Hand-over note after the visit to the survey contractor

They need a folding heavy-lift hexacopter for survey, inspection and small cargo. Their present aircraft needs two people and a van. This one must travel in a case and be ready at the field's edge. Expect 60 a year.

What they asked for:
- Payload 8 kg. Their payloads have four M4 holes on a 20 mm square and a round 19-pin plug for 12 V, 24 V, 44.4 V and data. They change payloads by hand. Cameras must be kept from rotor vibration, and the payload must stay on if whatever does that fails.
- Power comes from two of their own packs: 224 x 163 x 90 mm, 44.4 V, 16 Ah, 4.25 kg each, with a plug lead. Either pack must come out without tools.
- 20 minutes' hover at full payload, with a fifth of the charge left. Mean power at full load: 2,750 W.
- Ready to fly with both packs but no payload: 18.3 kg.
- Folded, with the packs out, it goes into their case: 903 mm square and 520 mm high inside.
- One person opens and folds it with bare hands.
- It flies in rain: IP43.
- A landing at 0.8 m/s with some sideways drift must leave it undamaged.
- Centimetre satellite positioning that survives the loss of one receiver.
- If one radio link fails, the pilot must still be able to stop the motors.

Cost: the airframe, without motors, propellers, electronics and packs, should cost us no more than €6,000 to make. They would accept some extra weight before a higher price, but they will weigh it.

Process and suppliers are open.

## Design

**1. What 8 kg asks of six rotors**

Take-off mass at the brief's limits is 18.3 + 8 = 26.3 kg, or 258 N: 43 N a rotor. I size each arm for 74 N, so six carry 444 N, 1.7 times the weight.

Six 742 mm propellers sweep 2.59 m². Ideal hover power is 258^1.5 / √(2 × 1.225 × 2.59) = 1,640 W, or about 2,740 W from the packs at 60 % efficiency. Propellers of 600 mm would need 3,390 W, so they lose. Rotor axes 815.5 mm from the centre leave 73 mm between discs.

Each motor takes 458 W. At about 40 turns a second that is at most 458 / (2π × 40) = 1.8 N m. A direct-drive motor of 2.0 N m rated and 2.75 peak does this without a reducer. It turns on two 12 x 24 x 6 bearings.

**2. A 1.63 m rotor circle in a 903 mm case**

- Arms that fold down would hang 505 mm below their hinges. With the receivers 248 mm above the body's middle, that is 753 mm against 520.
- Arms that fold sideways through 130° bring each rotor axis to 402 mm from the centre. With the motor's radius of 43.5 mm, everything lies in a circle of 891 mm.

Sideways wins, but a straight arm would run into the next star point. Two 33° bends lift the outer arm 57 mm, so its underside passes 10 mm above the top plate. Rigid propellers, even turned across the radius, would reach √(402² + 371²) = 547 mm from the centre, so the blades fold too.

**3. A hinge without play**

Full thrust puts 74 N × 0.462 m = 34 N m on the hinge. Two bronze bushes, 19 mm between centres, take 1.8 kN each, or 25 MPa, on an 8 mm hardened pin. Three disc springs take out the end play and hold the folded arm by friction.

A plain latch pin with 0.34 mm of play, 30 mm from the hinge, would let the rotor swing 5 mm. So the lock pin has an 8° taper. It clicks in by spring; then a knob drives it home and clamps the arm's land on the hinge body. Finger torque should give about 17 N m of preload, an estimate to be tested, against the motor's 2.75 N m.

**4. Aluminium, because of the price**

Carbon arms and plates would be lighter, but 360 moulded arms a year mean moulds and hand lay-up. The cost aim decides for a bent 6063 extrusion and routed 7075 sheet, and weight pays for it.

The arm is 28 x 40 mm. Thrust bends it at under 20 MPa, so stiffness sets its walls: 3 mm at the sides, where they resist sideways swing, and 1.5 mm at top and bottom. The bend radius of 160 mm stretches the outer wall by 20 / 160 = 12.5 %.

**5. Two star plates as the body**

A 1.5 mm top plate and a 2 mm bottom plate stand 45 mm apart on spacers, ribs and hinge bodies. The lower one is thicker because it carries packs and payload. Each rib also cools its speed controller.

**6. Legs for a drifting landing**

I take 3 g on two feet at 28.7 kg, the mass estimated in the check: 422 N each. The leg leans 17°, so this gives 422 × 0.135 = 57 N m. Drift of a third of that force adds 141 × 0.442 = 62, for 119 N m in all. In a 25 x 1 mm 7075 tube that is 274 MPa, below its yield of about 500. The socket's shoulder stands on the fork, so a straight landing closes the stop and spares the latch. Legs fold inward on a sprung latch.

The landing's 9.2 J may fall on two legs. At 119 N m a tube, with EI = 390 N m², takes up 119² × 0.462 / (6 × 390) = 2.8 J. Soles of 10 mm, pressed flat at 422 N, would add only 0.2 J each. So they are 20 mm thick, of EPDM at 50 Shore A. At about 3.3 MPa each has 3.3 × 804 / 20 = 133 N/mm and takes 422² / (2 × 133) = 670 N mm, or 0.67 J. That makes 6.9 J in two legs, so 9.2 J raises the load by √(9.2 / 6.9) = 1.15, to about 315 MPa in the tube.

**7. Packs and payload by hand**

Both packs stand in a lift-out rack, held by two sprung plungers. A turn button over each end of a pack frees it singly. The payload shoe slides into a T-slot and clicks in. Its plate hangs between pairs of gel bushes on six bolts; 20 mm washers under 10 mm holes catch it if the gel fails.

**8. Rain, wires and signals**

Sealing the whole body would trap heat and water, so it drains. Board and autopilot sit under hoods with foam cable seals, and foam shuts each arm at its motor. Phase wires pass close to the hinge axis; a loop of 52 mm covers the 44 mm that folding draws. Two positioning receivers stand on masts 486 mm apart. Radios at 2.4 GHz and 900 MHz each carry the stop command. The motors' supply has no fuse beyond the packs' protection, since a blown one would drop the aircraft.

**Making, at 60 a year**

- Plates, rack floor, payload plate: routed sheet, with inner corners rounded for the cutter.
- Arms: extruded, bent soft, aged, then milled at the root to fit the collar.
- Hinge bodies, collars, seats, leg brackets, payload shoe: milled.
- Pins, bushes, barrels, spacers: turned.
- Side walls (360 a year, ASA) and feet (240, EPDM): moulded, with draft on the walls.
- Hoods, rack ends, plunger brackets, mast bases: printed in PA12, without tools.
- Bought: motors, folding propellers, controllers, autopilot, radios, receivers, connectors, gel bushes, disc springs and screws.

**Assembly**

1. Build arms and legs on the bench; draw each arm's leads through before its collar goes on.
2. Fit payload mount, board, electronics, hoods and pack sockets to the bottom plate.
3. Add ribs, spacers, walls, hinge bodies and leg brackets.
4. Hang arms and legs; lay the harness.
5. Close the top plate; fit masts, propellers and rack.

For service, hinge pins come out past notches in the plates' edges. With the packs unplugged and the rack out, the top plate lifts off without parting another flight-current joint.

**Check against the brief**

- Payload 8 kg: the arms carry 444 N against 282 N at the estimated mass; thrust and flight to be tested. The 19-pin socket is met, and one latch knob frees the payload by hand. The M4 pattern is missed so far: the shoe's holes lie on the 20 mm square, but must become 4.5 mm and countersunk to let screws into the payload.
- Vibration at the camera: missed so far, as the arms' sideways modes lie among the hover speeds; to be tested once the arms are stiffer. The gel needs changing too: on six pressed bushes, 72 N/mm, a 2 kg camera swings at about 29 Hz and is isolated only above 41, but hovers near 37. Light cameras need softer bushes. Payload stays on if the gel fails: met, by the washers.
- Own packs: singly removable without tools, met by hand-turned buttons. Fit not shown: the rack is drawn for a body of 214 x 145 x 76 mm, and the brief gives only 224 x 163 x 90, so a pack must be measured.
- Mass 18.3 kg: missed. The estimate is 20.7 kg, to be weighed. With 8 kg it takes off at 28.7 kg; under a 25 kg permit, only 4.3 kg can fly with both packs. The buyer must choose: this weight, with what stiffer arms and hinges add, and the power below, or carbon arms and plates at a price to be worked out. At the same thickness carbon takes about 42 % off their 3.8 kg, or 1.6 kg, so the limit would still be missed.
- Mean power 2,750 W: probably missed, about 3,120 W at 28.7 kg. Each motor then needs up to about 2.0 N m, its full rating. Propellers that cure this, 842 mm, would overlap, and carbon would still leave 3,120 × (27.1 / 28.7)^1.5 = 2,860 W, so the buyer must weigh this miss with the mass.
- 20 minutes: 1,421 Wh × 0.8 / 3,120 W = 22 minutes; to be tested.
- Case: met, an 891 mm circle and about 457 mm high.
- Bare hands, one person: missed so far. No tools are needed, but the six arms must close together, as one alone meets its open neighbour. About 12 kg must be lifted to open or fold the legs. A stand, still to be worked out and to travel in the same case, must carry this weight meanwhile, so that it can't drop on the hands at the latches. To be tested with one person.
- IP43: missed at the motors, as a 1 mm wire reaches the coils between the bell's spokes and from below; they need screens on both sides. Rain is to be tested; the motors rely on bearing shields and varnish.
- Landing at 0.8 m/s: 9.2 J on two legs, while the rotors still carry the weight, gives about 315 MPa in the tubes against 500. Brackets, hinge bodies and plates must be worked out at this load; then to be tested.
- Positioning: two receivers fitted; accuracy to be tested.
- Stop by either radio: provided; to be tested.
- €6,000: not costed; prices for all made and bought airframe parts must settle it. Extruded arms, routed sheet and printed covers serve it.

The weakest spot is vibration. The arms' sideways modes are estimated at 37 and 40 to 46 Hz, and hover at 28.7 kg lies near 41, among them. Rotors must be balanced, and this needs measuring first. Balance alone won't do: arms and hinges must become stiffer sideways until these modes clear the hover speeds, about 35 turns a second without payload to 41 with it. How much has to be worked out, and it adds weight.

**Open points**

Not yet in the model that follows:

- Arms and hinges: they hold up its release, and wait for the buyer's choice on weight.
- Stand: it holds it up too.
- Shoe's screw seats, softer bushes, screened motors: likewise.

design.py (build123d, millimetres) builds the pieces and their assembly, and ends with product, the parts list, where each made piece names the folder of its shop programs. Its other words: bodies: what moves as one, the first standing still; joins: how the copies of a body hold; joints: a tree, each at 0 in the pose drawn; stops: copies that meet at the end of a range; springs: their two ends; cables: drawn only; order: each copy with the way it comes from, and how far; show: about six seconds of the product at work; carries: the load of its use; yearly: how many are made in a year; spec: the ratings, loads, sizes and flows of such a product; drives: what moves each axis; tools: tool points with their payload; balances: it walks, flies, swims or balances. Part 1 of 4:

FILE: design.py
"""Folding heavy-lift hexacopter, battery version. The nose points to -x, the right side to +y."""
import functools
import math

from build123d import *


YEARLY = 60
MOTOR_R = 815.5                      # centre to each rotor axis
AXIS_Z = 505                         # floor to the middle of the body
ARM_ANGLES = (30, 90, 150, 210, 270, 330)
ARM_NAMES = ("rear right", "right", "front right", "front left", "left", "rear left")

# Threads: pitch, clearance hole, and the pilot for 2.9 mm tapping screws
PITCH = {2.5: 0.45, 3: 0.5, 4: 0.7, 5: 0.8, 6: 1, 10: 1}
CLEAR = {2.5: 2.9, 3: 3.4, 4: 4.5, 5: 5.5}
PILOT = 2.3
INSERT_D, INSERT_L = 4, 6            # M3 heat-set insert
BOSS_D = 7.5                         # round a tapping screw
SLEEVE = (6, 4.2, 24.8)              # on the dampers' bolts
CLINCH, CLINCH_IN = {3: (4.2, 6.3, 1.5), 4: (5.4, 7.9, 2)}, 0.9       # self-clinching nuts: shank, body and its height; the shank's length

# Star plates. In a star point's frame x runs outward and y across.
PLATE, ROOF_T, GAP = 2, 1.5, 45      # the bottom plate is the thicker, as it carries packs and payload
DECK_Z, ROOF_Z = AXIS_Z - GAP / 2, AXIS_Z + GAP / 2       # inner faces of the plates
BELLY_Z, TOP_Z = DECK_Z - PLATE, ROOF_Z + ROOF_T          # outer faces
TIP_R, TIP_HALF, TIP_FILLET = 362, 18.5, 10
FLANK, HOLLOW_R, HOLLOW_FILLET = 20, 222, 45
WINDOW_FILLET = 2
HINGE_SCREWS = [(x, y) for x in (322, 351) for y in (-14.5, 14.5)]
WALL_SCREWS = [(x, side * y) for x, y in ((313, 30), (262, 48.5), (207, 74.5)) for side in (-1, 1)]
RIB_SCREWS = (195, 230, 265, 300)
BAY_SPACERS = [(156, 30), (156, 80), (156, 140), (134, 146), (60, 188)]       # one quarter
EDGE_WINDOWS = [                                                              # one quarter
    [(25, 305), (30, 288), (16, 271), (15, 290)],
    [(37, 273), (43, 252), (28, 226), (19, 243)],
    [(50, 235), (61, 212), (48, 191), (36, 211)],
    [(163, 161), (163, 139), (168, 141), (179, 161)],
    [(172, 120), (188, 122), (219, 168), (200, 168)],
    [(226, 152), (238, 153), (252, 174), (238, 174)],
    [(244, 121), (271, 121), (277, 131), (255, 131)],
    [(209, 89), (247, 89), (255, 105), (219, 105)],
    [(189, 53), (217, 53), (230, 74), (202, 74)]]
NOSE_WINDOWS = [
    [(183, 10), (207, 10), (207, 39), (180, 39), (173, 25)],
    [(163, 36), (163, 68), (179, 85), (198, 95), (167, 38)]]
SPARE_HOLES = [(side * 204, side * y) for side in (1, -1) for y in (84, 104)]       # in the top plate, for accessories
BAY_X, BAY_Y = 116, 141              # half sizes of the battery opening
BELLY_WINDOWS = [((58, 102), (96, 36)), ((62, 168), (84, 20))]       # centre and size, one quarter; they drain the body where the plate bends least
SPACER_D, SPACER_THREAD = 6, 8
BAY_WALL, BAY_WALL_OFF, BAY_WALL_CORNER, BAY_WALL_GAP = 1.5, 1, 20, 82       # keeps harness and rain apart from the rack's way
BAY_WALL_SCREW = (70, 146)
STAND_WEBS, STAND_WEB_H = (-16, 14), 8       # tie each pack socket's stand to the bay wall, under the harness

# Side wall
WALL_INSET, WALL, WALL_START, COLUMN_D, COLUMN_BORE, DRAFT = 0.3, 2, 47, 10.6, 6.8, 0.6
WALL_WINDOWS, WALL_WINDOW = (77, 132), (12, 29)
WALL_PANEL, GRIP_PANEL, GRIP_POCKET = (31, 39, 2.2), (50, 39, 2.2), (30, 31, 3)       # width, height, depth

# Rib and speed controller
RIB_T, RIB_END, RIB_RAIL, RIB_POST, RIB_FILLET, RIB_NOTCH = 6, 6, 3, 8, 4.5, 9
RIB_CHORD = 12                       # carries the first bay, which is open at the top, under the service ports
ESC, ESC_SCREWS, ESC_SOCKET = (67, 19, 36), RIB_SCREWS[1:3], 1.5
MOTOR_PLUG, MOTOR_PLUG_AT, MOTOR_PLUG_IN = (14, 7), (10, 13), 8       # keyed, three poles; it passes the hinge body and the collar
ESC_X = sum(ESC_SCREWS) / 2

# Arm hinge. Full thrust, 34 N m, puts 1.8 kN or 25 MPa on each bush.
KNUCKLE_R = 8.5
FOLD = 130                           # the folded aircraft goes into its 903 mm case
PIVOT_X, PIVOT_Y = TIP_R - KNUCKLE_R, -25
HINGE_BACK, HINGE_FRAME, HINGE_HALF, HINGE_FLANGE = 315, 339, 18.7, 7
HINGE_THREAD, LEAD_IN = 8.2, 0.6
HINGE_WINDOW_X, HINGE_WINDOW = 336, (22, 19)              # lightens both flanges, under the plates
LUG_H, BUSH_FLANGE, END_PLAY = 26, 1, 0.3
WAY_Y, WAY_FILLET = (-12, 9.7), 4.5                       # cable way through the hinge body
HINGE_PIN_D, PIN_STEP_D, PIN_THREAD, PIN_TAIL, PIN_SLOT = 8, 11, 6, 8.5, (1.6, 1.6)       # the pin's step bears on the upper bush
PIN_D, PIN_PLAY = 6, 0.04                                 # latches and leg pivots
ARM_BUSH, LEG_BUSH = (HINGE_PIN_D, 10, 8, 15, 0.02), (PIN_D, 8, 3.8, 11, 0.03)       # bore, seat, its length, flange, press
DISC_SPRING, ARM_DISCS, LEG_DISCS = (12.5, 6.2, 0.7), 3, 2       # DIN 2093 A, 1.0 high when free and 670 N when set; drawn flat
PIN_NOTCH, NUT_NOTCH = 11.6, 13.2                         # the plates leave the pin free to come out
DOWEL, DOWELS, DOWEL_IN, DOWEL_HOLE = (3, 8), [(321, 0), (352, 0)], 4, 3.1       # locate hinge body and leg bracket on the bottom plate
LATCH_X, TONGUE_Y, TONGUE_H = 354, (0, 9), 14
TONGUE_RAMP, TONGUE_NOSE = 349, (340, 1.2)                # the ramp lifts the lock pin, so that the arm clicks in
LAND_H = 20                          # the collar's land is the open arm's stop, and the lock clamps it on the hinge body

# Latch: z = 0 is the face that it screws against
BARREL_THREAD, BARREL_IN, BARREL_OUT, BARREL_D, BARREL_FLOOR, BARREL_EDGE = 10, 9, 11, 13, 9.5, 0.3
BARREL_FLATS, FLATS_L = 10, 4.6
LATCH_TRAVEL, LATCH_SHOULDER, LATCH_NOSE, LATCH_HOLE, GUIDE_D, STEM_D = 4.8, -2.5, 0.5, 6.3, 4, 3
KNOB_D, KNOB_H, KNOB_NECK, KNOB_EDGE = 12, 5.5, (8, 1.5), 0.5
SPRING_D, SPRING_WIRE, SPRING_COILS, SPRING_FREE = 5.5, 0.6, 6, 15       # 4.8 N at rest, 12.5 N pulled out
SPRING_L = BARREL_FLOOR - LATCH_SHOULDER
RAMP = (8.5, 4.3)                    # length and depth of the ramps that lift a latch pin on leg and shoe

# Arm lock: a latch with a tapered pin, which its knob drives home by screwing onto the barrel
LOCK_D, LOCK_TAPER, LOCK_TAPER_L, LOCK_HOLE = 6.5, 8, 7, 7       # pin, its taper's angle a side and length; the hole in the tongue, which leans by that angle
LOCK_TRAVEL, LOCK_SHOULDER, LOCK_FLATS = 6, -4, (11, 3)
LOCK_THREAD, LOCK_WEAR = 6, 1.5      # the knob's thread on the barrel, and how much further it can go as the taper wears in
LOCK_ROOM_D, LOCK_BORE = 5.8, 3.1    # the barrel's bore round the spring, and the knob's on the stem
LOCK_ROOF, LOCK_END_PLAY, LOCK_END = 1.5, 3, 1       # the knob's roof floats on the stem, between a shoulder and a clip, so that the pin clicks in with the knob off its thread
CLIP = (6, 2.3, 0.6)                 # DIN 6799: outside, groove, thickness
LOCK_COILS, LOCK_FREE = 6.5, 16      # 3.7 N screwed home, 8.2 N clicked in, 12.6 N pulled out
LOCK_SPRING_L = BARREL_FLOOR - LOCK_SHOULDER

# Arm and collar
ARM_W, ARM_H, ARM_WALL = 28, 40, 1.5
ARM_SIDE, ARM_FACET_WALL = 3, 2
ARM_DROP = 3                         # from the middle of the body down to the arm's centre line
ARM_CHAMFER, ARM_CORNER = 5, 4       # a facet on each corner, and the radius of its edges
COLLAR_START, ARM_START, BEND_START, ARM_END = TIP_R + 0.5, 366.5, 442, 834
RISE, BEND_R, BEND_ANGLE = 57, 4 * ARM_H, 33
COLLAR_END, COLLAR_WALL, BAND_PROUD, BANDS, BAND_W = 401, 2, 1, (386.5, 397.5), 7
EAR_W, EAR_TOP, EAR_SCREW, SLIT, SLIT_END, SOCKET_PLAY = 10, 28.3, 25.4, 2, 372, 0.2
ROOT_SCREW_X, EAR_ROOT, SPOT_FACE = 378, 3.1, {2.5: 5, 4: 9}
ROOT_CUT, ROOT_END = 0.2, COLLAR_END + 0.5       # a side is milled off the root, as the extrusion strays by 0.15 a side
COLLAR_WAY_EDGE = -0.2               # the cable way runs from beside the tongue to the arm's bore, and covers the tube's cut end
COLLAR_WAY = (ARM_W / 2 - ARM_SIDE + COLLAR_WAY_EDGE, 24)
COLLAR_WAY_Y = COLLAR_WAY_EDGE - COLLAR_WAY[0] / 2
CUTAWAY_X, CUTAWAY_Z = 776, 13       # the arm's top is opened for the motor seat
LEAD_SEAL_T, MOTOR_LEADS, MOTOR_LEAD_R, PHASE_D = 6, (-3.1, 0, 3.1), 33.2, 3       # foam shuts the rest of it and grips the motor's leads
SEAT_SCREWS = [(802, 7.5), (829, 0.5)]

# Motor seat, tip cap, lamp and antenna
SEAT_D, SEAT_BACK, SEAT_CHANNEL, SEAT_BOTTOM, SEAT_TOP = 50, 20, 12, -5, 23
MOTOR_PCD = 36                       # motor foot, 4 x M4
SEAT_PILOT = (23.9, 17, 1)           # centres the motor in its bearing bore
SEAT_POCKET, SEAT_DRAIN, CHEEK_WINDOW = (11, 8), 2, (12, 4)       # diameter and depth; diameter and height of its centre
CAP_T, CAP_SCREW, CAP_THREAD = 2.5, (8.4, 9), 7
LAMP_D, LAMP_HIGH, TIP_SOCKET_Z = 10, 6.5, -5.5
SMA_D, SMA_FLAT, SMA_PLAY, SMA_L = 6.35, 2.75, 0.2, 8            # SMA bulkhead, 1/4-36, with a flat; 5.8 of its thread stay free for the antenna
SMA_WASHER, SMA_NUT = (9.5, 6.5, 0.5), (8, 1.7)
ANTENNA_L, ANTENNA_D, ANTENNA_OFF, ANTENNA_THREAD = 168.5, 12, 5.5, 5
BELLY_ANTENNA, BELLY_SLOPE = (59, -69, BELLY_Z - 11.5), 26
BELLY_SCREWS, BELLY_FOOT = [(49, -76), (49, -62)], 3.5
GROMMET_AT, GROMMET = (-172, -54), (3, 6, 9, 1.5)                               # bore, groove, flange and its thickness

# Motor, 81 x 10 stator with 36 teeth and 42 magnets; z = 0 is its foot
MOTOR_D, MOTOR_H, TEETH, MAGNETS, SPOKES = 87, 26, 36, 42, 6
STATOR_D, STATOR_BORE, STATOR_Z, STATOR_H = 81, 58, 7, 10
BEARING, BEARING_Z = (12, 24, 6), (1.5, 11.5)              # 6901

# Folding propeller, 742 x 234
HUB_PCD, BLADE_PIVOT, HUB_T, HUB_W = 23, 31, 5, 31
EYE_R, EYE_T, WASHER_T, POST_D, POST_AT, CAP_H = 14, 8, 1, 4, 12, 4
BLADE_PIN_D, BLADE_PIN_HEAD, BLADE_PIN_IN_CAP, BLADE_THREAD = 8, (12, 1), 1.5, (5, 12)       # the bolt is tightened on the pin's end
WAVE_WASHER, WAVE_GAP = (16, 8.4, 0.5), 0.7                # DIN 137, which alone sets the blade's friction
CONVERGE = 3.3                       # the folded blades lean toward each other
BLADE_ROWS = [                       # span, leading edge (across, up), trailing edge (across, up), thickness
    (15, 13, 0, -13, 0, 6.5), (27, 15, 1.5, -15.5, -1, 7.5), (46, 17, 6, -30, -7, 8), (70, 18.5, 9, -46, -11, 7.5),
    (100, 19.5, 9.5, -48, -11, 6.5), (130, 19.5, 8.5, -45, -8, 5.5), (165, 19.5, 7, -37, -4.5, 4.5),
    (215, 19, 6, -29, -2, 3.5), (270, 18.5, 5.2, -21.5, -1, 2.6), (305, 18, 4.8, -16, 0, 2.1), (318, 17.5, 4.6, -14.5, 0, 2)]
WINGLET_ROWS = [BLADE_ROWS[-1], (324, 13, 2.5, -14.5, -1.5, 1.8), (331, 1, -3.5, -15, -5, 1.4), (340, -9, -9, -16, -10, 1)]

# Legs: the bracket's x runs the way the leg leans
LEG_AT, LEG_HEADING, SPLAY = (288.5, 156.5), 79.5, 17
LEG_FOLD = 90 + SPLAY
LEG_PIVOT_Z, LEG_LATCH_Z, SHOULDER = -35, -15, 9
LEG_PIVOT_X = -LEG_PIVOT_Z * math.tan(math.radians(SPLAY))
LEG_FLANGE, FORK_W, FORK_NOSE, LEG_TONGUE, LEG_RAMP_Z = 6, 27, 13, 8, 11
THRUST_D, THRUST_PROUD = 10, 0.3     # this sleeve slides in one cheek, and takes the disc springs' force straight to the tongue
PIVOT_SHANK, PIVOT_THREAD, PIVOT_HEAD, PIVOT_WASHER = 30, 9.5, (10, 4.5), (12, 6.4, 1.6)       # ISO 7379 shoulder screw, 6 x 30 with M5
LEG_D, LEG_WALL, LEG_PLAY, LEG_SOCKET_D, LEG_SOCKET_END, LEG_SEAT = 25, 1, 0.1, 30, 33, 13
SPIGOT_L, SPIGOT_BORE, BOND_LINE = 45, (19, 32), 0.15       # the socket's spigot is bonded into the tube, and takes the leg's moment
LEG_BAND, LEG_EAR, LEG_EAR_SCREW = 9, 20.5, 17.7
LEG_BOLT_Z, LEG_BOLT_SEAT = -19.5, 14.2
FOOT_D, FOOT_H, FOOT_SOLE, FOOT_FILLET, FOOT_SCREW_Z, FOOT_GROOVES = 32, 50, 20, 5, 27, (14, 37)       # at 50 Shore A the sole takes up 0.67 J at 422 N
LEG_L, FOOT_BORE = 429.3, 24.4        # the rubber is stretched over the tube

# Battery packs, 224 x 163 x 90 class, and their rack
PACK, PACK_X, PACK_GUARD, PACK_CAP, PACK_BEVEL, BEVEL_L = (76, 214, 145), 66, 90, 25, 8, 16
RACK_T, RACK_PLAY, RACK_LEAD_IN = 2.5, 0.7, 3.3
PAD, PAD_GAP, PAD_AT, PAD_SLANT = (14, 70, 6), 4, (35, 55), (10, 5)       # foam at both ends of a pack takes up 2 mm of its length either way
PACK_PLAY, CRADLE = 1, (2.5, 20, 12)                       # a cradle's wall, reach and height
CATCH_AT, CATCH_W, CATCH_T, CATCH_OVER, CATCH_BOSS = (33.5, 5.5), 9, 3.3, 9, 11       # a turn button over each end of a pack
CATCH_BORE, CATCH_FENCE, CATCH_RANGE = 4.1, 2.5, [-4.5, 93.7]       # its heel meets a fence when shut, its side when open
CATCH_SCREW, CATCH_SPRING = (4, 4, 7, 1.8, 4.5), (9, 4.3, 0.5)       # DIN 923 M3: shoulder, its length, head, its height, thread; DIN 137 wave washer
PACK_Z = DECK_Z + RACK_T
RACK_H, RACK_WING, RACK_WEB, RACK_HEAD = 141.5, 42, 4, [(38, 0), (38, 22), (20, 37)]
RACK_FOOT_SCREWS = (19, 14)
RACK_CORE = {64: [(8, 15), (6, 18)], 94: [(8, 15), (6, 18)], 106: [(18, 16.5), (11, 25.5)], 119: [(28, 19), (15.5, 30)]}       # hollows an end's head: its outer corners at each height
PLUNGER_Z, BRACKET_Y, BRACKET_BOSS, BARREL_NUT = AXIS_Z + 66, 141.5, 25, (16, 5)
PRINT_PLAY, BRACKET_LEAD_IN, BRACKET_RIM = 0.3, 5.5, 2
RACK_BUSH = (10, 7, 8)               # its bore takes up the scatter of plates, rack and bracket
BRACKET_FOOT, BRACKET_SCREWS = (74, 40, 5), [(x, y) for x in (-28, 28) for y in (8.5, 31.5)]
STAR_D, STAR_NECK_D, STAR_NECK, STAR_H, STAR_LOBES = 36, 15, 20.5, 9, 7
STAR_LUGS = 4.4                      # pulled and given a quarter turn, the knob rests on two lugs and leaves both hands free
SOCKET_AT, SOCKET, SOCKET_SCREW, SOCKET_FLANGE = (80, -161), (35, 17), 21, 6
SOCKET_DEPTH, SOCKET_FOOT, SOCKET_CUPS = 21, 4, (3.5, 17)       # under the top plate; its foot; its solder cups, across and down
LEAD_FROM, LEAD_BOSS, LEAD_RISE, LEAD, LEAD_LEAN = (56, -100), 7, AXIS_Z + 162, (22, 11), 5
LEAD_RIB, LEAD_BOOT = (3, 1.6), (12, 6)       # pitch of its ribs and their waist; length of the boot at the plug, and how much it widens

# Fittings on the top plate
COVER_Y, COVER, COVER_SCREW, PORT = 212, (45, 24, 3.5), 16, (22, 18)
MAST_Y, MAST_D, MAST_WALL, MAST_SCREW, MAST_HOLE = 243, 6, 1, 11.5, 4
PLUG_WAY, WAY_LINING = (8, 4.6), 1   # for the plug of the receiver's lead; a spigot of the mast base lines the top plate's hole
BASE_H, BASE_FLOOR, THUMB_Z = 40, 5, 18
CAGE_Z, CAGE_H, CAGE_HUB, GNSS_D, GNSS_H, GNSS_SCREW = AXIS_Z + 172, 59.5, 5, 68, 16, 14
BUTTONS, BUTTON_D, BUTTON_L = {"Button": (171, -15), "Stop button": (171, 15)}, 8, 12
BUTTON_LUG = (2, 0.4, 3.5)           # two solder lugs on a button's back

# Electronics between the plates
BOARD_X, BOARD, BOARD_POST, POST_OUTSIDE = 165.5, (84, 142, 2), 3, 7
BOARD_SCREWS = [(x, side * y) for x, y in ((156, 66), (203, 46)) for side in (-1, 1)]
BOARD_RESTS = [(131.5, 0), (156, 0), (203, 0), (138, 32), (138, -32)]
HOOD_WALL, HOOD_H, SEAL_T = 1.5, 32.5, 2                   # a hood's height is that of its room
BOARD_CORNER, BOARD_HOLE, BOARD_Z = 3, 3.2, DECK_Z + HOOD_WALL + BOARD_POST
BOARD_PASSES, PASS_D = [(BAY_SPACERS[0][0], side * BAY_SPACERS[0][1]) for side in (1, -1)], 10       # two spacers go through the board
PACK_PADS = [(148.5, 49), (140.5, 41)]                     # plus, minus; each pair also lies mirrored at -y
ESC_PADS = {"rear": [(176, 61), (183, 61)], "side": [(139.5, 61), (146, 61)], "front": [(127, 61), (133, 61)]}
PACK_HOLE, ESC_HOLE = 4.8, 3                               # for 8 AWG and 14 AWG wire
PLUGS = {"front lamp": (131.5, 52.5), "accessory": (130, 44.5), "payload": (130, 36.5), "autopilot": (133, 27.5), "rear lamp": (200, 60)}
BOARD_HOOD, BOARD_SEAL = (89, 152), (125, 205)             # the seals fill a notch in each end
DOOR, DOOR_SCREW = (46, 24), (27.5, 28.5)                  # for the fuses, toward the battery bay
CHANNEL_X, CHANNEL_W, CHANNEL_Z = 152, 44, 20              # in the hood's roof, under the buttons; it drains to the rear
BOARD_WAYS = {"front lamp": (131.5, 506.5, 2.5), "accessory": (126.5, 506.5, 2.5), "payload": (127, 511.5, 3), "autopilot": (132, 511.5, 3),       # x, z, diameter
              "rear lamp": (201, 500, 2.5), **{f"pack {n}": (x, 510.5, 6.5) for n, (x, y) in enumerate(PACK_PADS)},
              **{f"{name} {n}": (x, 501, 3.5) for name, pads in ESC_PADS.items() for n, (x, y) in enumerate(pads)}}
PILOT_HOOD, PILOT_SEAL, HOOD_EAR = (-210.5, -159.3, 61), (34.5, 58.5), 9
PILOT_WAYS = {"radio": (38.5, 504.7, 2), "service": (48, 504.7, 2), "payload": (38.5, 508.4, 2), "front": (48, 508.4, 2), "receiver": (38.5, 512.3, 3),       # y, z, diameter
              "supply": (43.5, 512.3, 3), "side": (48, 512.3, 2), "button": (51.7, 512.3, 2), "rear": (55.4, 512.3, 2)}
UNITS = {"Autopilot": ((-186, 0), (44, 94, 17)), "Video radio": ((-136, 62), (30, 78, 15)),       # centre, size
         "Telemetry radio": ((-136, -52), (30, 57, 13)), "Payload converter": ((-136, -112), (26, 44, 16))}
UNIT_SCREW_IN = 6
PAYLOAD_SOCKET, PAYLOAD_SOCKET_D = (-136, 0), 20
SERVICE_SOCKET, SERVICE_SOCKET_D, SOCKET_TAIL = (-138, 113), 16, 12       # the autopilot's USB, under the belly; how far both sockets reach in

# Payload mount
DAMPERS = [(x, y) for x in (-80, 0, 80) for y in (-45, 45)]
PAYLOAD_PLATE = (184, 114, PLATE)
DAMPER_D, DAMPER_NECK, DAMPER_H = 20, 10, (SLEEVE[2] - PLATE) / 2       # the plate lies between two on each bolt, and presses the lower one
CATCH_WASHER = (20, 4.3, 1.25)       # wider than the plate's hole, so the payload stays on if the rubber fails
PAYLOAD_Z = BELLY_Z - DAMPER_H - PLATE
RECEIVER, RECEIVER_ROOF, RECEIVER_THREAD = (90, 60, 19), 4, 9
RECEIVER_WAIST, RECEIVER_RELIEFS = 23.5, {1: (-30, 18), -1: (-30, 30)}       # half its width where each side is relieved, from x to x
RECEIVER_SCREWS = [(x, y) for x in (-36, 36) for y in (-25.5, 25.5)]
SLOT_W, SLOT_H, SLOT_NECK, SLOT_PLAY, STOP_X = 41, 11, 33, 0.2, -39
SHOE_L, SHOE_DROP, SHOE_HOLES, SHOE_LATCH_X = 76, 6, 20, 27
SHOE_X = STOP_X + 3.5 + SHOE_L / 2

LOW = (Align.CENTER, Align.CENTER, Align.MIN)
HIGH = (Align.CENTER, Align.CENTER, Align.MAX)
FLIP = Rot(180, 0, 0)


# ---------------------------------------------------------------- helpers

def sin(angle):
    return math.sin(math.radians(angle))


def cos(angle):
    return math.cos(math.radians(angle))


def tan(angle):
    return math.tan(math.radians(angle))


def turned(point, angle):
    x, y = point
    return x * cos(angle) - y * sin(angle), x * sin(angle) + y * cos(angle)


def quartered(points):
    return [(a * x, b * y) for x, y in points for a in (1, -1) for b in (1, -1)]


def around(points):
    """Points of one star point, on all six."""
    return [turned(p, angle) for angle in ARM_ANGLES for p in points]


def on_circle(diameter, start=0):
    return [turned((diameter / 2, 0), start + 90 * k) for k in range(4)]


def facing(origin, way):
    """A place whose z points this way."""
    return Plane(origin=origin, z_dir=way).location


def outline(points, radii=0):
    """A polygon; radii is one radius for all its corners, or one for each."""
    radii = radii if isinstance(radii, (list, tuple)) else [radii] * len(points)
    with BuildSketch() as sketch:
        Polygon(*points, align=None)
        for (x, y), radius in zip(points, radii):
            if radius:
                fillet(sketch.vertices().sort_by_distance((x, y, 0))[0], radius)
    face = sketch.sketch.face()
    return face if face.normal_at().Z > 0 else -face


def spun(points, radii=0):
    """A round solid from its (radius, z) profile."""
    with BuildPart() as part:
        revolve(Plane.XZ * outline(points, radii), Axis.Z)
    return part.part


def blind_thread(d, depth):
    """The room of a tapped hole below z = 0: thread, 1.5 pitches of tap drill, and its point."""
    r, drilled = (d - PITCH[d]) / 2, depth + 1.5 * PITCH[d] + 0.1
    return spun([(0, 0), (d / 2, 0), (d / 2, -depth), (r, -depth), (r, -drilled), (0, -drilled - r * tan(20))])


def sunk_hole(d, depth):
    """The room of an ISO 10642 screw below z = 0."""
    r, head = CLEAR[d] / 2, 1.12 * d
    return spun([(0, 0), (head, 0), (r, r - head), (r, -depth), (0, -depth)])


def thread(male, d, start, end, pitch=None):
    return {"male": male, "d": d, "pitch": pitch or PITCH[d], "from": list(start), "to": list(end)}


# ---------------------------------------------------------------- standard parts

def make_screw(standard, d, length):
    r, tip = d / 2, 0.12 * d
    shank = [(0, -length), (r - tip, -length), (r, tip - length)]
    heads = {"ISO7380": [(r, 0), (0.95 * d, 0), (0.95 * d, 0.08 * d), (0.38 * d, 0.55 * d), (0, 0.55 * d)],
             "ISO4762": [(r, 0), (0.75 * d + 0.5, 0), (0.75 * d + 0.5, 0.9 * d), (0.65 * d + 0.5, d), (0, d)],
             "ISO10642": [(r, -0.62 * d), (1.12 * d, 0), (0, 0)]}
    profile = shank + heads[standard]
    with BuildPart() as screw:
        with BuildSketch(Plane.XZ):
            with BuildLine():
                if standard == "ISO7380":
                    Polyline(*profile[-2:], *profile[:-2])
                    RadiusArc(profile[-3], profile[-2], -1.1 * d)
                else:
                    Polyline(*profile, close=True)
            make_face()
        revolve(axis=Axis.Z)
        with BuildSketch(Plane.XY.offset(profile[-1][1])):
            RegularPolygon((0.4 if standard == "ISO4762" else 0.31) * d, 6, major_radius=False)
        extrude(amount=-0.35 * d, mode=Mode.SUBTRACT)
    return screw.part


def make_shoulder_screw():
    (head_d, head_h), r, end = PIVOT_HEAD, (PIN_D - PIN_PLAY) / 2, -PIVOT_SHANK - PIVOT_THREAD
    with BuildPart() as screw:
        add(spun([(0, end), (2, end), (2.5, end + 0.5), (2.5, -PIVOT_SHANK), (r, -PIVOT_SHANK), (r, 0), (head_d / 2, 0), (head_d / 2, head_h - 0.5),
                  (head_d / 2 - 0.5, head_h), (0, head_h)]))
        with BuildSketch(Plane.XY.offset(head_h)):
            RegularPolygon(3 / 2, 6, major_radius=False)
        extrude(amount=-2.5, mode=Mode.SUBTRACT)
    return screw.part


def make_tapping_screw(length):
    with BuildPart() as screw:
        add(spun([(0, -length), (0.3, -length), (1.45, 2.3 - length), (1.45, 0), (2.75, 0), (2.75, 1.4), (1.8, 2.4), (0, 2.4)]))
        with Locations(Pos(0, 0, 2.4), Pos(0, 0, 2.4) * Rot(0, 0, 90)):
            Box(3, 0.6, 1.2, align=HIGH, mode=Mode.SUBTRACT)
    return screw.part


def make_nut(d, flats, height, collar=0):
    with BuildPart() as nut:
        with BuildSketch():
            RegularPolygon(flats / 2, 6, major_radius=False)
        extrude(amount=height)
        if collar:
            Cylinder(0.46 * flats, height + collar, align=LOW)
        Hole(d / 2)
    return nut.part


def make_clinch_nut(d):
    """z = 0 lies on the sheet."""
    shank, body, height = CLINCH[d]
    return spun([(d / 2, -CLINCH_IN), (shank / 2, -CLINCH_IN), (shank / 2, 0), (body / 2, 0), (body / 2, height), (d / 2, height)])


def make_ring(outside, bore, height, align=LOW):
    with BuildPart() as ring:
        Cylinder(outside / 2, height, align=align)
        Hole(bore / 2)
    return ring.part


def make_clip():
    outside, groove, thickness = CLIP
    with BuildPart() as clip:
        with BuildSketch():
            Circle(outside / 2)
            Circle(groove / 2, mode=Mode.SUBTRACT)
            Rectangle(outside, 0.85 * groove, align=(Align.MIN, Align.CENTER), mode=Mode.SUBTRACT)
        extrude(amount=thickness)
    return clip.part


def make_dowel():
    r, length = DOWEL[0] / 2, DOWEL[1]
    return spun([(0, 0), (r - 0.3, 0), (r, 0.3), (r, length - 0.3), (r - 0.3, length), (0, length)])


def make_grommet():
    """z = 0 is the plate's underside."""
    (bore, groove, flange), lip = [d / 2 for d in GROMMET[:3]], GROMMET[3]
    return spun([(bore, -lip), (flange - 1, -lip), (flange, 0), (groove, 0), (groove, PLATE), (flange, PLATE), (flange - 1, PLATE + lip), (bore, PLATE + lip)])


# ---------------------------------------------------------------- body

def hollow_corner():
    """Where a star point's flank meets the flat of the hollow."""
    x = (HOLLOW_R - (TIP_HALF + TIP_R * tan(FLANK)) * sin(30)) / (cos(30) - tan(FLANK) * sin(30))
    return x, TIP_HALF + (TIP_R - x) * tan(FLANK)


@functools.cache
def star():
    x, y = hollow_corner()
    return outline(around([(x, -y), (TIP_R, -TIP_HALF), (TIP_R, TIP_HALF), (x, y)]), [HOLLOW_FILLET, TIP_FILLET, TIP_FILLET, HOLLOW_FILLET] * 6)


def windows(shapes, ends=(1, -1)):
    return [outline([(a * x, b * y) for x, y in shape], WINDOW_FILLET - 0.4) for shape in shapes for a in ends for b in (1, -1)]


SPACERS = around(WALL_SCREWS) + quartered(BAY_SPACERS)
PLATE_SCREWS = SPACERS + around([(x, 0) for x in RIB_SCREWS])
SOCKETS = [(side * SOCKET_AT[0], side * SOCKET_AT[1]) for side in (1, -1)]
SOCKET_SCREWS = [(x + dx, y) for x, y in SOCKETS for dx in (-SOCKET_SCREW, SOCKET_SCREW)]
BRACKET_BOLTS = [(x, side * (BRACKET_Y + y)) for side in (1, -1) for x, y in BRACKET_SCREWS]
COVER_BOLTS = quartered([(COVER_SCREW, COVER_Y)])
MAST_SCREWS = quartered([(MAST_SCREW, MAST_Y)])
UNIT_SCREWS = [(x, y + side * (size[1] / 2 - UNIT_SCREW_IN)) for (x, y), size in UNITS.values() for side in (1, -1)]


BAY_WALL_SCREWS = quartered([BAY_WALL_SCREW])
PILOT_X = UNITS["Autopilot"][0][0]
PILOT_HOOD_SCREWS = [(PILOT_X, side * (PILOT_HOOD[2] + BOSS_D / 2 - 1)) for side in (1, -1)]
PIVOTS = around([(PIVOT_X, PIVOT_Y)])


def make_top_plate():
    with BuildPart() as plate:
        with BuildSketch():
            add(star())
            add(windows(EDGE_WINDOWS + NOSE_WINDOWS), mode=Mode.SUBTRACT)
            RectangleRounded(2 * BAY_X, 2 * BAY_Y, WINDOW_FILLET, mode=Mode.SUBTRACT)
            with Locations(*SOCKETS):
                RectangleRounded(SOCKET[0] + 0.6, SOCKET[1] + 0.6, WINDOW_FILLET, mode=Mode.SUBTRACT)
            with Locations((0, COVER_Y), (0, -COVER_Y)):       # service ports
                RectangleRounded(*PORT, WINDOW_FILLET, mode=Mode.SUBTRACT)
            with Locations((0, MAST_Y), (0, -MAST_Y)):
                RectangleRounded(*[size + 2 * (WAY_LINING + PRINT_PLAY) for size in PLUG_WAY], WINDOW_FILLET + PRINT_PLAY, mode=Mode.SUBTRACT)
            for d, holes in ((CLEAR[4], around(HINGE_SCREWS)), (BUTTON_D + 0.3, BUTTONS.values()), (PIN_NOTCH, PIVOTS), (CLINCH[3][0], COVER_BOLTS),
                             (CLEAR[3], PLATE_SCREWS + SOCKET_SCREWS + BRACKET_BOLTS + MAST_SCREWS + SPARE_HOLES)):
                with Locations(*holes):
                    Circle(d / 2, mode=Mode.SUBTRACT)
        extrude(amount=ROOF_T)
    return plate.part


def make_bottom_plate():
    with BuildPart() as plate:
        with BuildSketch():
            add(star())
            add(windows(EDGE_WINDOWS) + windows(NOSE_WINDOWS, ends=(1,)), mode=Mode.SUBTRACT)
            for centre, size in BELLY_WINDOWS:
                with Locations(*quartered([centre])):
                    RectangleRounded(*size, 8, mode=Mode.SUBTRACT)
            for d, holes in ((CLEAR[4], around(HINGE_SCREWS) + DAMPERS), (PAYLOAD_SOCKET_D + 0.3, [PAYLOAD_SOCKET]), (GROMMET[1], [GROMMET_AT]),
                             (SERVICE_SOCKET_D + 0.3, [SERVICE_SOCKET]), (NUT_NOTCH, PIVOTS), (DOWEL_HOLE, around(DOWELS)),
                             (CLEAR[3], PLATE_SCREWS + BOARD_SCREWS + UNIT_SCREWS + BELLY_SCREWS + BAY_WALL_SCREWS + PILOT_HOOD_SCREWS)):
                with Locations(*holes):
                    Circle(d / 2, mode=Mode.SUBTRACT)
        extrude(amount=PLATE)
    return plate.part


def recess(width, height, depth, beyond=1.5):
    """The room of a panel sunk below z = 0, with sides that slope at 45 degrees."""
    with BuildPart() as room:
        with BuildSketch(Plane.XY.offset(-depth)):
            RectangleRounded(width - 2 * depth, height - 2 * depth, 3)
        extrude(amount=depth + beyond, taper=-45)
    return room.part


WALL_LEAN = 60 - FLANK                                         # between a hollow's flat and its flanks


def on_flank(distance, inset):
    """A point of the hollow on +x, from the star's tip along the flank and in from its edge."""
    (a, b), (x, y) = turned((TIP_R, TIP_HALF), -30), turned((-inset, distance), WALL_LEAN)
    return a + x, b + y


def wall_line(inset):
    """The corners of a line along the side wall, and their radii."""
    x, y = turned(hollow_corner(), -30)
    end, bend = on_flank(WALL_START, inset), (x - inset, y - inset * tan(WALL_LEAN / 2))
    return [end, bend, (bend[0], -bend[1]), (end[0], -end[1])], [0, HOLLOW_FILLET + inset, HOLLOW_FILLET + inset, 0]


def make_side_wall(vents=True):
    """Closes the hollow that lies on +x; z = 0 is its middle, where the mould parts."""
    (outer, outer_radii), (inner, inner_radii) = wall_line(WALL_INSET), wall_line(WALL_INSET + WALL)
    columns = [turned((x, y), math.copysign(30, -y)) for x, y in WALL_SCREWS]
    middle = Plane.YZ.offset(HOLLOW_R - WALL_INSET)
    panels = [(Plane((x, side * y, 0), x_dir=(-side * sin(WALL_LEAN), cos(WALL_LEAN), 0), z_dir=(cos(WALL_LEAN), side * sin(WALL_LEAN), 0)), WALL_PANEL)
              for x, y in (on_flank(distance, WALL_INSET) for distance in WALL_WINDOWS) for side in (1, -1)]
    panels += [(middle, GRIP_PANEL), (middle.offset(-GRIP_PANEL[2]), GRIP_POCKET)]
    with BuildPart() as wall:
        extrude(outline(outer + inner[::-1], outer_radii + inner_radii), GAP / 2, taper=DRAFT)
        with Locations(*columns):                              # sleeves for the spacers
            Cone(COLUMN_D / 2, COLUMN_D / 2 - GAP / 2 * tan(DRAFT), GAP / 2, align=LOW)
            Cone(COLUMN_BORE / 2, COLUMN_BORE / 2 + GAP / 2 * tan(DRAFT), GAP / 2, align=LOW, mode=Mode.SUBTRACT)
        for plane, (width, height, depth) in panels:           # the wall steps back behind each panel
            add(plane.offset(-WALL).location * Rot(2 * DRAFT, 0, 0) * recess(width + 2, height + 2, depth, WALL / 2))
        with Locations(*[(x, y, GAP / 2) for x, y in columns]):       # lead-in
            Cone(COLUMN_BORE / 2, COLUMN_BORE / 2 + LEAD_IN, LEAD_IN, align=HIGH, mode=Mode.SUBTRACT)
        split(bisect_by=Plane.XY)
        mirror(about=Plane.XY)
        for plane, size in panels:
            add(plane * recess(*size), mode=Mode.SUBTRACT)
        for distance in WALL_WINDOWS if vents else ():
            x, y = on_flank(distance, WALL_INSET + WALL_PANEL[2])
            for side in (1, -1):
                with BuildSketch(Plane.YZ.offset(x + 12)):
                    with Locations((side * y, 0)):
                        RectangleRounded(*WALL_WINDOW, 4)
                extrude(amount=-22, taper=2 * DRAFT, mode=Mode.SUBTRACT)
    return wall.part


def make_bay_wall():
    # Stands on the bottom plate round the battery opening; the board's hood fills its gap
    x, y = BAY_X + BAY_WALL_OFF, BAY_Y + BAY_WALL_OFF
    with BuildPart() as wall:
        with BuildSketch():
            RectangleRounded(2 * (x + BAY_WALL), 2 * (y + BAY_WALL), BAY_WALL_CORNER + BAY_WALL)
            RectangleRounded(2 * x, 2 * y, BAY_WALL_CORNER, mode=Mode.SUBTRACT)
            with Locations((x, 0)):
                Rectangle(4 * BAY_WALL, 2 * BAY_WALL_GAP, mode=Mode.SUBTRACT)
        extrude(amount=GAP - PRINT_PLAY)
        for a, b in SOCKETS:                                   # a stand holds each pack socket upright while the top plate comes down over it
            with BuildSketch():
                with Locations((a, b)):
                    RectangleRounded(*SOCKET, WINDOW_FILLET)
                    Rectangle(SOCKET[0] - 2 * BAY_WALL, SOCKET[1] - 2 * BAY_WALL, mode=Mode.SUBTRACT)
            extrude(amount=GAP - SOCKET_DEPTH)
            reach = abs(b) - SOCKET[1] / 2 + BAY_WALL - y
            with Locations(*[(a + math.copysign(1, a) * web, math.copysign(y + reach / 2, b)) for web in STAND_WEBS]):
                Box(BAY_WALL, reach - BAY_WALL, STAND_WEB_H, align=LOW)
        with Locations(*BAY_WALL_SCREWS):
            Cylinder(BOSS_D / 2, HOOD_EAR, align=LOW)
            Hole(PILOT / 2, HOOD_EAR)
    return wall.part


def make_spacer():
    with BuildPart() as spacer:
        Cylinder(SPACER_D / 2, GAP, align=LOW)
        chamfer(spacer.edges().filter_by(GeomType.CIRCLE), 0.3)
        with Locations(FLIP, Pos(0, 0, GAP)):
            add(blind_thread(3, SPACER_THREAD), mode=Mode.SUBTRACT)
    return spacer.part


def make_rib():
    """The web of a star point and its speed controller's heat sink; x as in the star point."""
    first, last = RIB_SCREWS[0] - RIB_END, RIB_SCREWS[-1] + RIB_END
    with BuildPart() as rib:
        with BuildSketch(Plane.XZ):
            with Locations(((first + last) / 2, 0)):
                Rectangle(last - first, GAP)
            for a, b in zip(RIB_SCREWS, RIB_SCREWS[1:]):
                with Locations(((a + b) / 2, RIB_CHORD - RIB_RAIL if a < COVER_Y else 0)):
                    RectangleRounded(b - a - RIB_POST, GAP - 2 * RIB_RAIL, RIB_FILLET, mode=Mode.SUBTRACT)
            with Locations(*[(x, 0) for x in ESC_SCREWS]):
                Circle(CLEAR[3] / 2, mode=Mode.SUBTRACT)
            with Locations((MAST_Y, GAP / 2)):                 # lets a mast's cable down
                Rectangle(RIB_NOTCH, GAP / 2, mode=Mode.SUBTRACT)
        extrude(amount=RIB_T / 2, both=True)
        with Locations(*[side * Pos(x, 0, GAP / 2) for x in RIB_SCREWS for side in (Location(), FLIP)]):
            add(blind_thread(3, SPACER_THREAD), mode=Mode.SUBTRACT)
    return rib.part


# ---------------------------------------------------------------- arm hinge and latch

WAY_H = LUG_H + 2 * BUSH_FLANGE + END_PLAY
WAY_Z = END_PLAY / 2 - ARM_DROP                                # the lower bush stands on the lower knuckle
STOP_FACE = PIVOT_X - KNUCKLE_R

def make_hinge_body():
    """x as in the star point, z = 0 midway between the plates."""
    rim = PIVOT_Y - KNUCKLE_R
    with BuildPart() as body:
        extrude(outline([(HINGE_BACK, -HINGE_HALF), (HINGE_FRAME - 5, -HINGE_HALF), (STOP_FACE + 1, rim), (TIP_R, rim), (TIP_R, HINGE_HALF), (HINGE_BACK, HINGE_HALF)],
                        [3, 8, 7, KNUCKLE_R, 2.5, 3]), GAP / 2, both=True)
        with BuildSketch(Plane.XZ):                            # open toward the body
            with Locations((HINGE_FRAME - 20, 0)):
                RectangleRounded(40, GAP - 2 * HINGE_FLANGE, 6.5)
        extrude(amount=GAP, both=True, mode=Mode.SUBTRACT)
        with BuildSketch(Plane.YZ.offset(TIP_R)):              # way for the cables and the tongue
            with Locations((sum(WAY_Y) / 2, WAY_Z)):
                RectangleRounded(WAY_Y[1] - WAY_Y[0], WAY_H, WAY_FILLET)
        extrude(amount=HINGE_FRAME - 6 - TIP_R, mode=Mode.SUBTRACT)
        with BuildSketch(Plane.YZ.offset(TIP_R)):              # fork for the lug; its floor stops the folded arm
            with Locations((rim / 2, WAY_Z)):
                Rectangle(-rim, WAY_H)
        extrude(amount=STOP_FACE - TIP_R, mode=Mode.SUBTRACT)
        with BuildSketch(Plane.YZ.offset(TIP_R - LEAD_IN)):    # lead-in of both
            with Locations(((rim + WAY_Y[1]) / 2, WAY_Z)):
                RectangleRounded(WAY_Y[1] - rim, WAY_H, WAY_FILLET)
        extrude(amount=LEAD_IN, taper=-45, mode=Mode.SUBTRACT)
        with BuildSketch():
            with Locations((HINGE_WINDOW_X, 0)):
                RectangleRounded(*HINGE_WINDOW, WAY_FILLET)
        extrude(amount=GAP / 2, both=True, mode=Mode.SUBTRACT)
        with Locations((PIVOT_X, PIVOT_Y, GAP / 2)):
            Hole(HINGE_PIN_D / 2)
            CounterSinkHole(PIN_STEP_D / 2, PIN_STEP_D / 2 + 0.3, GAP / 2, 90)
        with Locations(*[side * Pos(x, y, GAP / 2) for x, y in HINGE_SCREWS for side in (Location(), FLIP)]):
            add(blind_thread(4, HINGE_THREAD), mode=Mode.SUBTRACT)
        with Locations(*[Pos(x, y, -GAP / 2) * FLIP for x, y in DOWELS]):
            CounterSinkHole(DOWEL[0] / 2, DOWEL[0] / 2 + 0.3, HINGE_FLANGE + 1, 90)
        with Locations(facing((LATCH_X, HINGE_HALF, -ARM_DROP), (0, 1, 0))):
            Hole(BARREL_THREAD / 2, HINGE_HALF - WAY_Y[1] + 2)
    return body.part


def octagon(x, y, facet, corner):
    half = [(x - facet, -y), (x, facet - y), (x, y - facet), (x - facet, y)]
    return outline(half + [(-a, -b) for a, b in half], corner)


def arm_section(grow=0, corner=None):
    return octagon(ARM_W / 2 + grow, ARM_H / 2 + grow, ARM_CHAMFER + grow * (1 - tan(22.5)), corner or ARM_CORNER + grow)


def arm_bore(play=0):
    side, top, slant = ARM_SIDE + play, ARM_WALL + play, ARM_FACET_WALL + play
    return octagon(ARM_W / 2 - side, ARM_H / 2 - top, ARM_CHAMFER + slant / cos(45) - side - top, ARM_CORNER - top)


def band_section():
    """A band of the collar, with a clamp ear above and below."""
    a, b, r = ARM_W / 2 - ARM_CHAMFER - ARM_CORNER * tan(22.5), ARM_H / 2 - ARM_CORNER, ARM_CORNER + COLLAR_WALL + BAND_PROUD
    x = EAR_W / 2 + EAR_ROOT
    y = b + math.sqrt((r + EAR_ROOT) ** 2 - (x - a) ** 2)
    with BuildSketch() as band:
        for side in (1, -1):                                   # the ears' round roots
            add(outline([(a, side * b), (x, side * y), (-x, side * y), (-a, side * b)]))
        with Locations(*quartered([(x, y)])):
            Circle(EAR_ROOT, mode=Mode.SUBTRACT)
        add(arm_section(COLLAR_WALL + BAND_PROUD))
        RectangleRounded(EAR_W, 2 * EAR_TOP, 0.8)
    return band.sketch


def lug_outline():
    """The collar's lug. Its flat heel lands on the hinge body's stop face when the arm is folded, and its round back leads the cables into the collar."""
    def on_eye(angle, along, radius=KNUCKLE_R):
        x, y = turned((radius, along), angle)
        return PIVOT_X + x, PIVOT_Y + y

    side, r, way = -ARM_W / 2 - COLLAR_WALL, KNUCKLE_R - 0.3, COLLAR_WAY_Y - COLLAR_WAY[0] / 2
    with BuildSketch() as lug:
        with Locations((PIVOT_X, PIVOT_Y)):
            Circle(r)
        add(outline([(PIVOT_X, PIVOT_Y - r), on_eye(FOLD - 180, 1), on_eye(FOLD - 180, 6), (TIP_R + 9, side), (TIP_R + 12, side), (TIP_R + 12, side + 1),
                     (ARM_START, side + 1), (ARM_START, way), (PIVOT_X + 3, way), on_eye(130, 0, r - 0.05)], [0, 0, 0, 4.2, 0, 0, 0, 0, 8, 0]))
    return lug.sketch


LOCK_NOSE = -BARREL_IN - LOCK_TRAVEL
LOCK_NOSE_R = (LOCK_D - PIN_PLAY) / 2 - LOCK_TAPER_L * tan(LOCK_TAPER)
TONGUE_HOLE_X = LATCH_X - LOCK_NOSE_R - (TONGUE_Y[1] - HINGE_HALF - LOCK_NOSE) * tan(LOCK_TAPER) + LOCK_HOLE / 2 / cos(LOCK_TAPER)       # its inner side lies along the pin's taper
TONGUE_HOLE_WAY = (sin(LOCK_TAPER), -cos(LOCK_TAPER), 0)


def make_arm_collar():
    """x as in the star point with the arm open."""
    inner, outer = TONGUE_Y
    with BuildPart() as collar:
        extrude(Plane.YZ.offset(COLLAR_START) * arm_section(COLLAR_WALL), COLLAR_END - COLLAR_START)
        for x in BANDS:
            extrude(Plane.YZ.offset(x) * band_section(), BAND_W / 2, both=True)
        extrude(lug_outline(), LUG_H / 2, both=True)
        extrude(outline([(TONGUE_NOSE[0], inner), (COLLAR_START, inner), (COLLAR_START, outer), (TONGUE_RAMP, outer), TONGUE_NOSE], [0, 0, 0, 3, 0]), TONGUE_H / 2, both=True)
        with Locations((TIP_R, inner, 0)):                     # land
            Box(COLLAR_START - TIP_R, ARM_W / 2 + COLLAR_WALL - inner, LAND_H, align=(Align.MIN, Align.MIN, Align.CENTER))
        extrude(Plane.YZ.offset(ARM_START) * arm_section(SOCKET_PLAY / 2 - ROOT_CUT, ARM_CORNER + SOCKET_PLAY / 2), COLLAR_END - ARM_START, mode=Mode.SUBTRACT)
        chamfer(collar.faces().sort_by(Axis.X)[-1].inner_wires()[0].edges(), 0.4)
        with BuildSketch(Plane.YZ.offset(COLLAR_START)):       # cable way
            with Locations((COLLAR_WAY_Y, 0)):
                RectangleRounded(*COLLAR_WAY, WAY_FILLET)
        extrude(amount=ARM_START - COLLAR_START, mode=Mode.SUBTRACT)
        with Locations((SLIT_END, 0, 0)):
            Box(COLLAR_END - SLIT_END, SLIT, 2 * EAR_TOP, align=(Align.MIN, Align.CENTER, Align.CENTER), mode=Mode.SUBTRACT)
        with Locations((PIVOT_X, PIVOT_Y, LUG_H / 2)):
            CounterSinkHole(ARM_BUSH[1] / 2, ARM_BUSH[1] / 2 + 0.3, LUG_H, 90)
        with Locations(facing((TONGUE_HOLE_X, outer, 0), TONGUE_HOLE_WAY)):
            Hole(LOCK_HOLE / 2, outer - inner + 1)
        with Locations(facing((ROOT_SCREW_X, 0, 0), (0, 1, 0))):
            Hole(CLEAR[4] / 2)
        with Locations(*[facing((x, EAR_W / 2, z), (0, 1, 0)) for x in BANDS for z in (EAR_SCREW, -EAR_SCREW)]):
            Hole(2.5 / 2, EAR_W + 1)
            Hole(CLEAR[2.5] / 2, EAR_W / 2)
            Cylinder(SPOT_FACE[2.5] / 2, ARM_W / 2, align=LOW, mode=Mode.SUBTRACT)
    return collar.part


PIN_Z = LUG_H / 2 + BUSH_FLANGE - ARM_DROP                     # of the pin's step, from the middle of the body
PIN_TOP, PIN_SHANK, PIN_RELIEF = GAP / 2 - PIN_Z, GAP / 2 + PIN_Z - 0.2, (1, 0.15)
PIN_NECK = PIN_SHANK + 1.5                                     # where its thread begins


def make_hinge_pin():
    """Hardened and ground; z = 0 is its step. A screwdriver holds it while the nut sets the disc springs."""
    r, step, tail, (width, depth) = (HINGE_PIN_D - PIN_PLAY) / 2, (PIN_STEP_D - PIN_PLAY) / 2, PIN_THREAD / 2, PIN_RELIEF
    neck, end = -PIN_NECK, -PIN_NECK - PIN_TAIL
    with BuildPart() as pin:
        add(spun([(0, PIN_TOP), (step - 0.3, PIN_TOP), (step, PIN_TOP - 0.3), (step, 0), (r - depth, 0), (r - depth, -width), (r, -width), (r, LEAD_IN - PIN_SHANK),
                  (r - LEAD_IN, -PIN_SHANK), (tail - 0.7, -PIN_SHANK), (tail - 0.7, neck), (tail, neck), (tail, end + 0.7), (tail - 0.7, end), (0, end)]))
        with Locations((0, 0, PIN_TOP)):
            Box(PIN_STEP_D, *PIN_SLOT, align=HIGH, mode=Mode.SUBTRACT)
    return pin.part


def flanged_bush(bore_d, seat_d, length, flange_d, press):
    """The flange's chamfer leads it into its fork."""
    r, bore, flange = (seat_d + press) / 2, bore_d / 2, flange_d / 2
    return spun([(bore + 0.3, BUSH_FLANGE), (flange - LEAD_IN, BUSH_FLANGE), (flange, BUSH_FLANGE - LEAD_IN), (flange, 0), (r, 0), (r, 0.3 - length), (r - 0.3, -length),
                 (bore, -length), (bore, BUSH_FLANGE - 0.3)])


def make_bush():
    return flanged_bush(*LEG_BUSH)


def make_arm_bush():
    return flanged_bush(*ARM_BUSH)


def make_latch_barrel():
    r, head, relief, bore = BARREL_THREAD / 2, BARREL_D / 2, BARREL_THREAD / 2 - 0.75, PIN_D / 2
    with BuildPart() as barrel:
        add(spun([(bore, -BARREL_IN), (r - 0.7, -BARREL_IN), (r, 0.7 - BARREL_IN), (r, -2), (relief, -2), (relief, 0), (head, 0), (head, BARREL_OUT - BARREL_EDGE),
                  (head - BARREL_EDGE, BARREL_OUT), (STEM_D / 2 + 0.1, BARREL_OUT), (STEM_D / 2 + 0.1, BARREL_FLOOR), (bore - 0.1, BARREL_FLOOR),
                  (bore - 0.1, BARREL_FLOOR - 1), (bore, BARREL_FLOOR - 1)]))
        with Locations(*[(0, side * (BARREL_FLATS / 2 + 1), BARREL_OUT) for side in (1, -1)]):       # spanner flats
            Box(BARREL_D, 2, FLATS_L, align=HIGH, mode=Mode.SUBTRACT)
    return barrel.part


STEM_END = BARREL_OUT + KNOB_H - 0.5


def make_latch_pin():
    r, nose, stop = (PIN_D - PIN_PLAY) / 2, -BARREL_IN - LATCH_TRAVEL, BARREL_FLOOR - LATCH_TRAVEL
    return spun([(0, nose), (r - LATCH_NOSE, nose), (r, nose + LATCH_NOSE), (r, LATCH_SHOULDER), (GUIDE_D / 2, LATCH_SHOULDER), (GUIDE_D / 2, stop),
                 (STEM_D / 2, stop), (STEM_D / 2, STEM_END - 0.4), (STEM_D / 2 - 0.4, STEM_END), (0, STEM_END)])


def make_latch_spring():
    return make_ring(SPRING_D, SPRING_D - 2 * SPRING_WIRE, SPRING_L)


def make_latch_knob():
    r, neck, z = KNOB_D / 2, KNOB_NECK[0] / 2, KNOB_NECK[1]
    return spun([(STEM_D / 2, 0), (neck, 0), (neck, z), (r - KNOB_EDGE, z), (r, z + KNOB_EDGE), (r, KNOB_H - KNOB_EDGE),
                 (r - KNOB_EDGE, KNOB_H), (STEM_D / 2, KNOB_H)])


LOCK_KNOB_Z, LOCK_TAPPED = BARREL_OUT - LOCK_THREAD, LOCK_THREAD + LOCK_WEAR
LOCK_HEAD, LOCK_RECESS = LOCK_KNOB_Z - LOCK_WEAR, LOCK_TAPPED + 1.5 * PITCH[BARREL_THREAD]
LOCK_PUSH = LOCK_KNOB_Z + LOCK_RECESS                          # the stem's shoulder, which the knob presses on
CLIP_Z, CLIP_GROOVE = LOCK_PUSH + LOCK_ROOF + LOCK_END_PLAY, CLIP[2] + 0.05
LOCK_STEM_END = CLIP_Z + CLIP_GROOVE + LOCK_END


def make_lock_barrel():
    """It guides the pin at both ends, and a step in its bore stops the pulled pin."""
    r, head, relief, room = BARREL_THREAD / 2, BARREL_D / 2, BARREL_THREAD / 2 - 0.75, LOCK_ROOM_D / 2
    step, neck, (flats, length) = LOCK_SHOULDER + LOCK_TRAVEL, LOCK_KNOB_Z, LOCK_FLATS
    with BuildPart() as barrel:
        add(spun([(LOCK_D / 2, -BARREL_IN), (r - 0.7, -BARREL_IN), (r, 0.7 - BARREL_IN), (r, -2), (relief, -2), (relief, 0), (head, 0), (head, LOCK_HEAD),
                  (relief, LOCK_HEAD), (relief, neck), (r, neck), (r, BARREL_OUT - 0.7), (r - 0.7, BARREL_OUT), (GUIDE_D / 2, BARREL_OUT), (GUIDE_D / 2, BARREL_FLOOR),
                  (room, BARREL_FLOOR), (room, step), (LOCK_D / 2, step)]))
        with Locations(*[(0, side * (flats / 2 + 1), LOCK_HEAD) for side in (1, -1)]):       # spanner flats
            Box(BARREL_D, 2, length, align=HIGH, mode=Mode.SUBTRACT)
    return barrel.part


def make_lock_pin():
    """Greased. Its taper draws the collar's land onto the hinge body, and locks itself."""
    r, stem, journal, groove = (LOCK_D - PIN_PLAY) / 2, (GUIDE_D - PIN_PLAY) / 2, STEM_D / 2, CLIP[1] / 2
    return spun([(0, LOCK_NOSE), (LOCK_NOSE_R - LATCH_NOSE, LOCK_NOSE), (LOCK_NOSE_R + LATCH_NOSE * tan(LOCK_TAPER), LOCK_NOSE + LATCH_NOSE), (r, LOCK_NOSE + LOCK_TAPER_L),
                 (r, LOCK_SHOULDER), (stem, LOCK_SHOULDER), (stem, LOCK_PUSH), (journal, LOCK_PUSH), (journal, CLIP_Z), (groove, CLIP_Z), (groove, CLIP_Z + CLIP_GROOVE),
                 (journal, CLIP_Z + CLIP_GROOVE), (journal, LOCK_STEM_END - 0.4), (journal - 0.4, LOCK_STEM_END), (0, LOCK_STEM_END)])


def make_lock_spring():
    return make_ring(SPRING_D, SPRING_D - 2 * SPRING_WIRE, LOCK_SPRING_L)


def make_lock_knob():
    """A knurled cap nut; z = 0 is its mouth."""
    r, major, core, bore, top = BARREL_D / 2, BARREL_THREAD / 2, (BARREL_THREAD - PITCH[BARREL_THREAD]) / 2, LOCK_BORE / 2, LOCK_RECESS + LOCK_ROOF
    return spun([(major, 0), (r - KNOB_EDGE, 0), (r, KNOB_EDGE), (r, top - KNOB_EDGE), (r - KNOB_EDGE, top), (bore, top), (bore, LOCK_RECESS), (core, LOCK_RECESS),
                 (core, LOCK_TAPPED), (major, LOCK_TAPPED)])


# ---------------------------------------------------------------- arm and its tip

BEND_REACH = BEND_R * tan(BEND_ANGLE / 2)                      # from a bend's start to its corner
KNEES = [(BEND_START + BEND_REACH, 0), (BEND_START + BEND_REACH + RISE / tan(BEND_ANGLE), RISE)]


def make_arm():
    with BuildPart() as arm:
        with BuildLine(Plane.XZ) as path:
            FilletPolyline((ARM_START, 0), *KNEES, (ARM_END, RISE), radius=BEND_R)
        with BuildSketch(Plane.YZ.offset(ARM_START)):
            add(arm_section())
            add(arm_bore(), mode=Mode.SUBTRACT)
        sweep(path=path.line)
        with Locations((CUTAWAY_X, 0, RISE + CUTAWAY_Z)):
            Box(ARM_END - CUTAWAY_X, ARM_W, ARM_H, align=(Align.MIN, Align.CENTER, Align.MIN), mode=Mode.SUBTRACT)
        with BuildSketch(Plane.YZ.offset(ARM_START)):          # the root is sized for the collar
            Rectangle(2 * ARM_W, 2 * ARM_H)
            add(arm_section(-ROOT_CUT, ARM_CORNER), mode=Mode.SUBTRACT)
        extrude(amount=ROOT_END - ARM_START, mode=Mode.SUBTRACT)
        with Locations(facing((ROOT_SCREW_X, 0, 0), (0, 1, 0))):       # for a clinch nut in each wall, so that nothing crosses the bore
            Hole(CLINCH[4][0] / 2)
        with Locations(*[facing((x, 0, RISE + z), (0, 1, 0)) for x, z in SEAT_SCREWS]):
            Hole(CLEAR[3] / 2)
    return arm.part


SEAT_HALF = ARM_W / 2 - ARM_SIDE - 0.15
SEAT_FRONT = ARM_END - MOTOR_R
SEAT_POCKETS = on_circle(MOTOR_PCD, 45)
SEAT_DRAINS = [(x, math.copysign(ARM_W / 2 + SEAT_DRAIN, y)) for x, y in SEAT_POCKETS]       # beside the arm
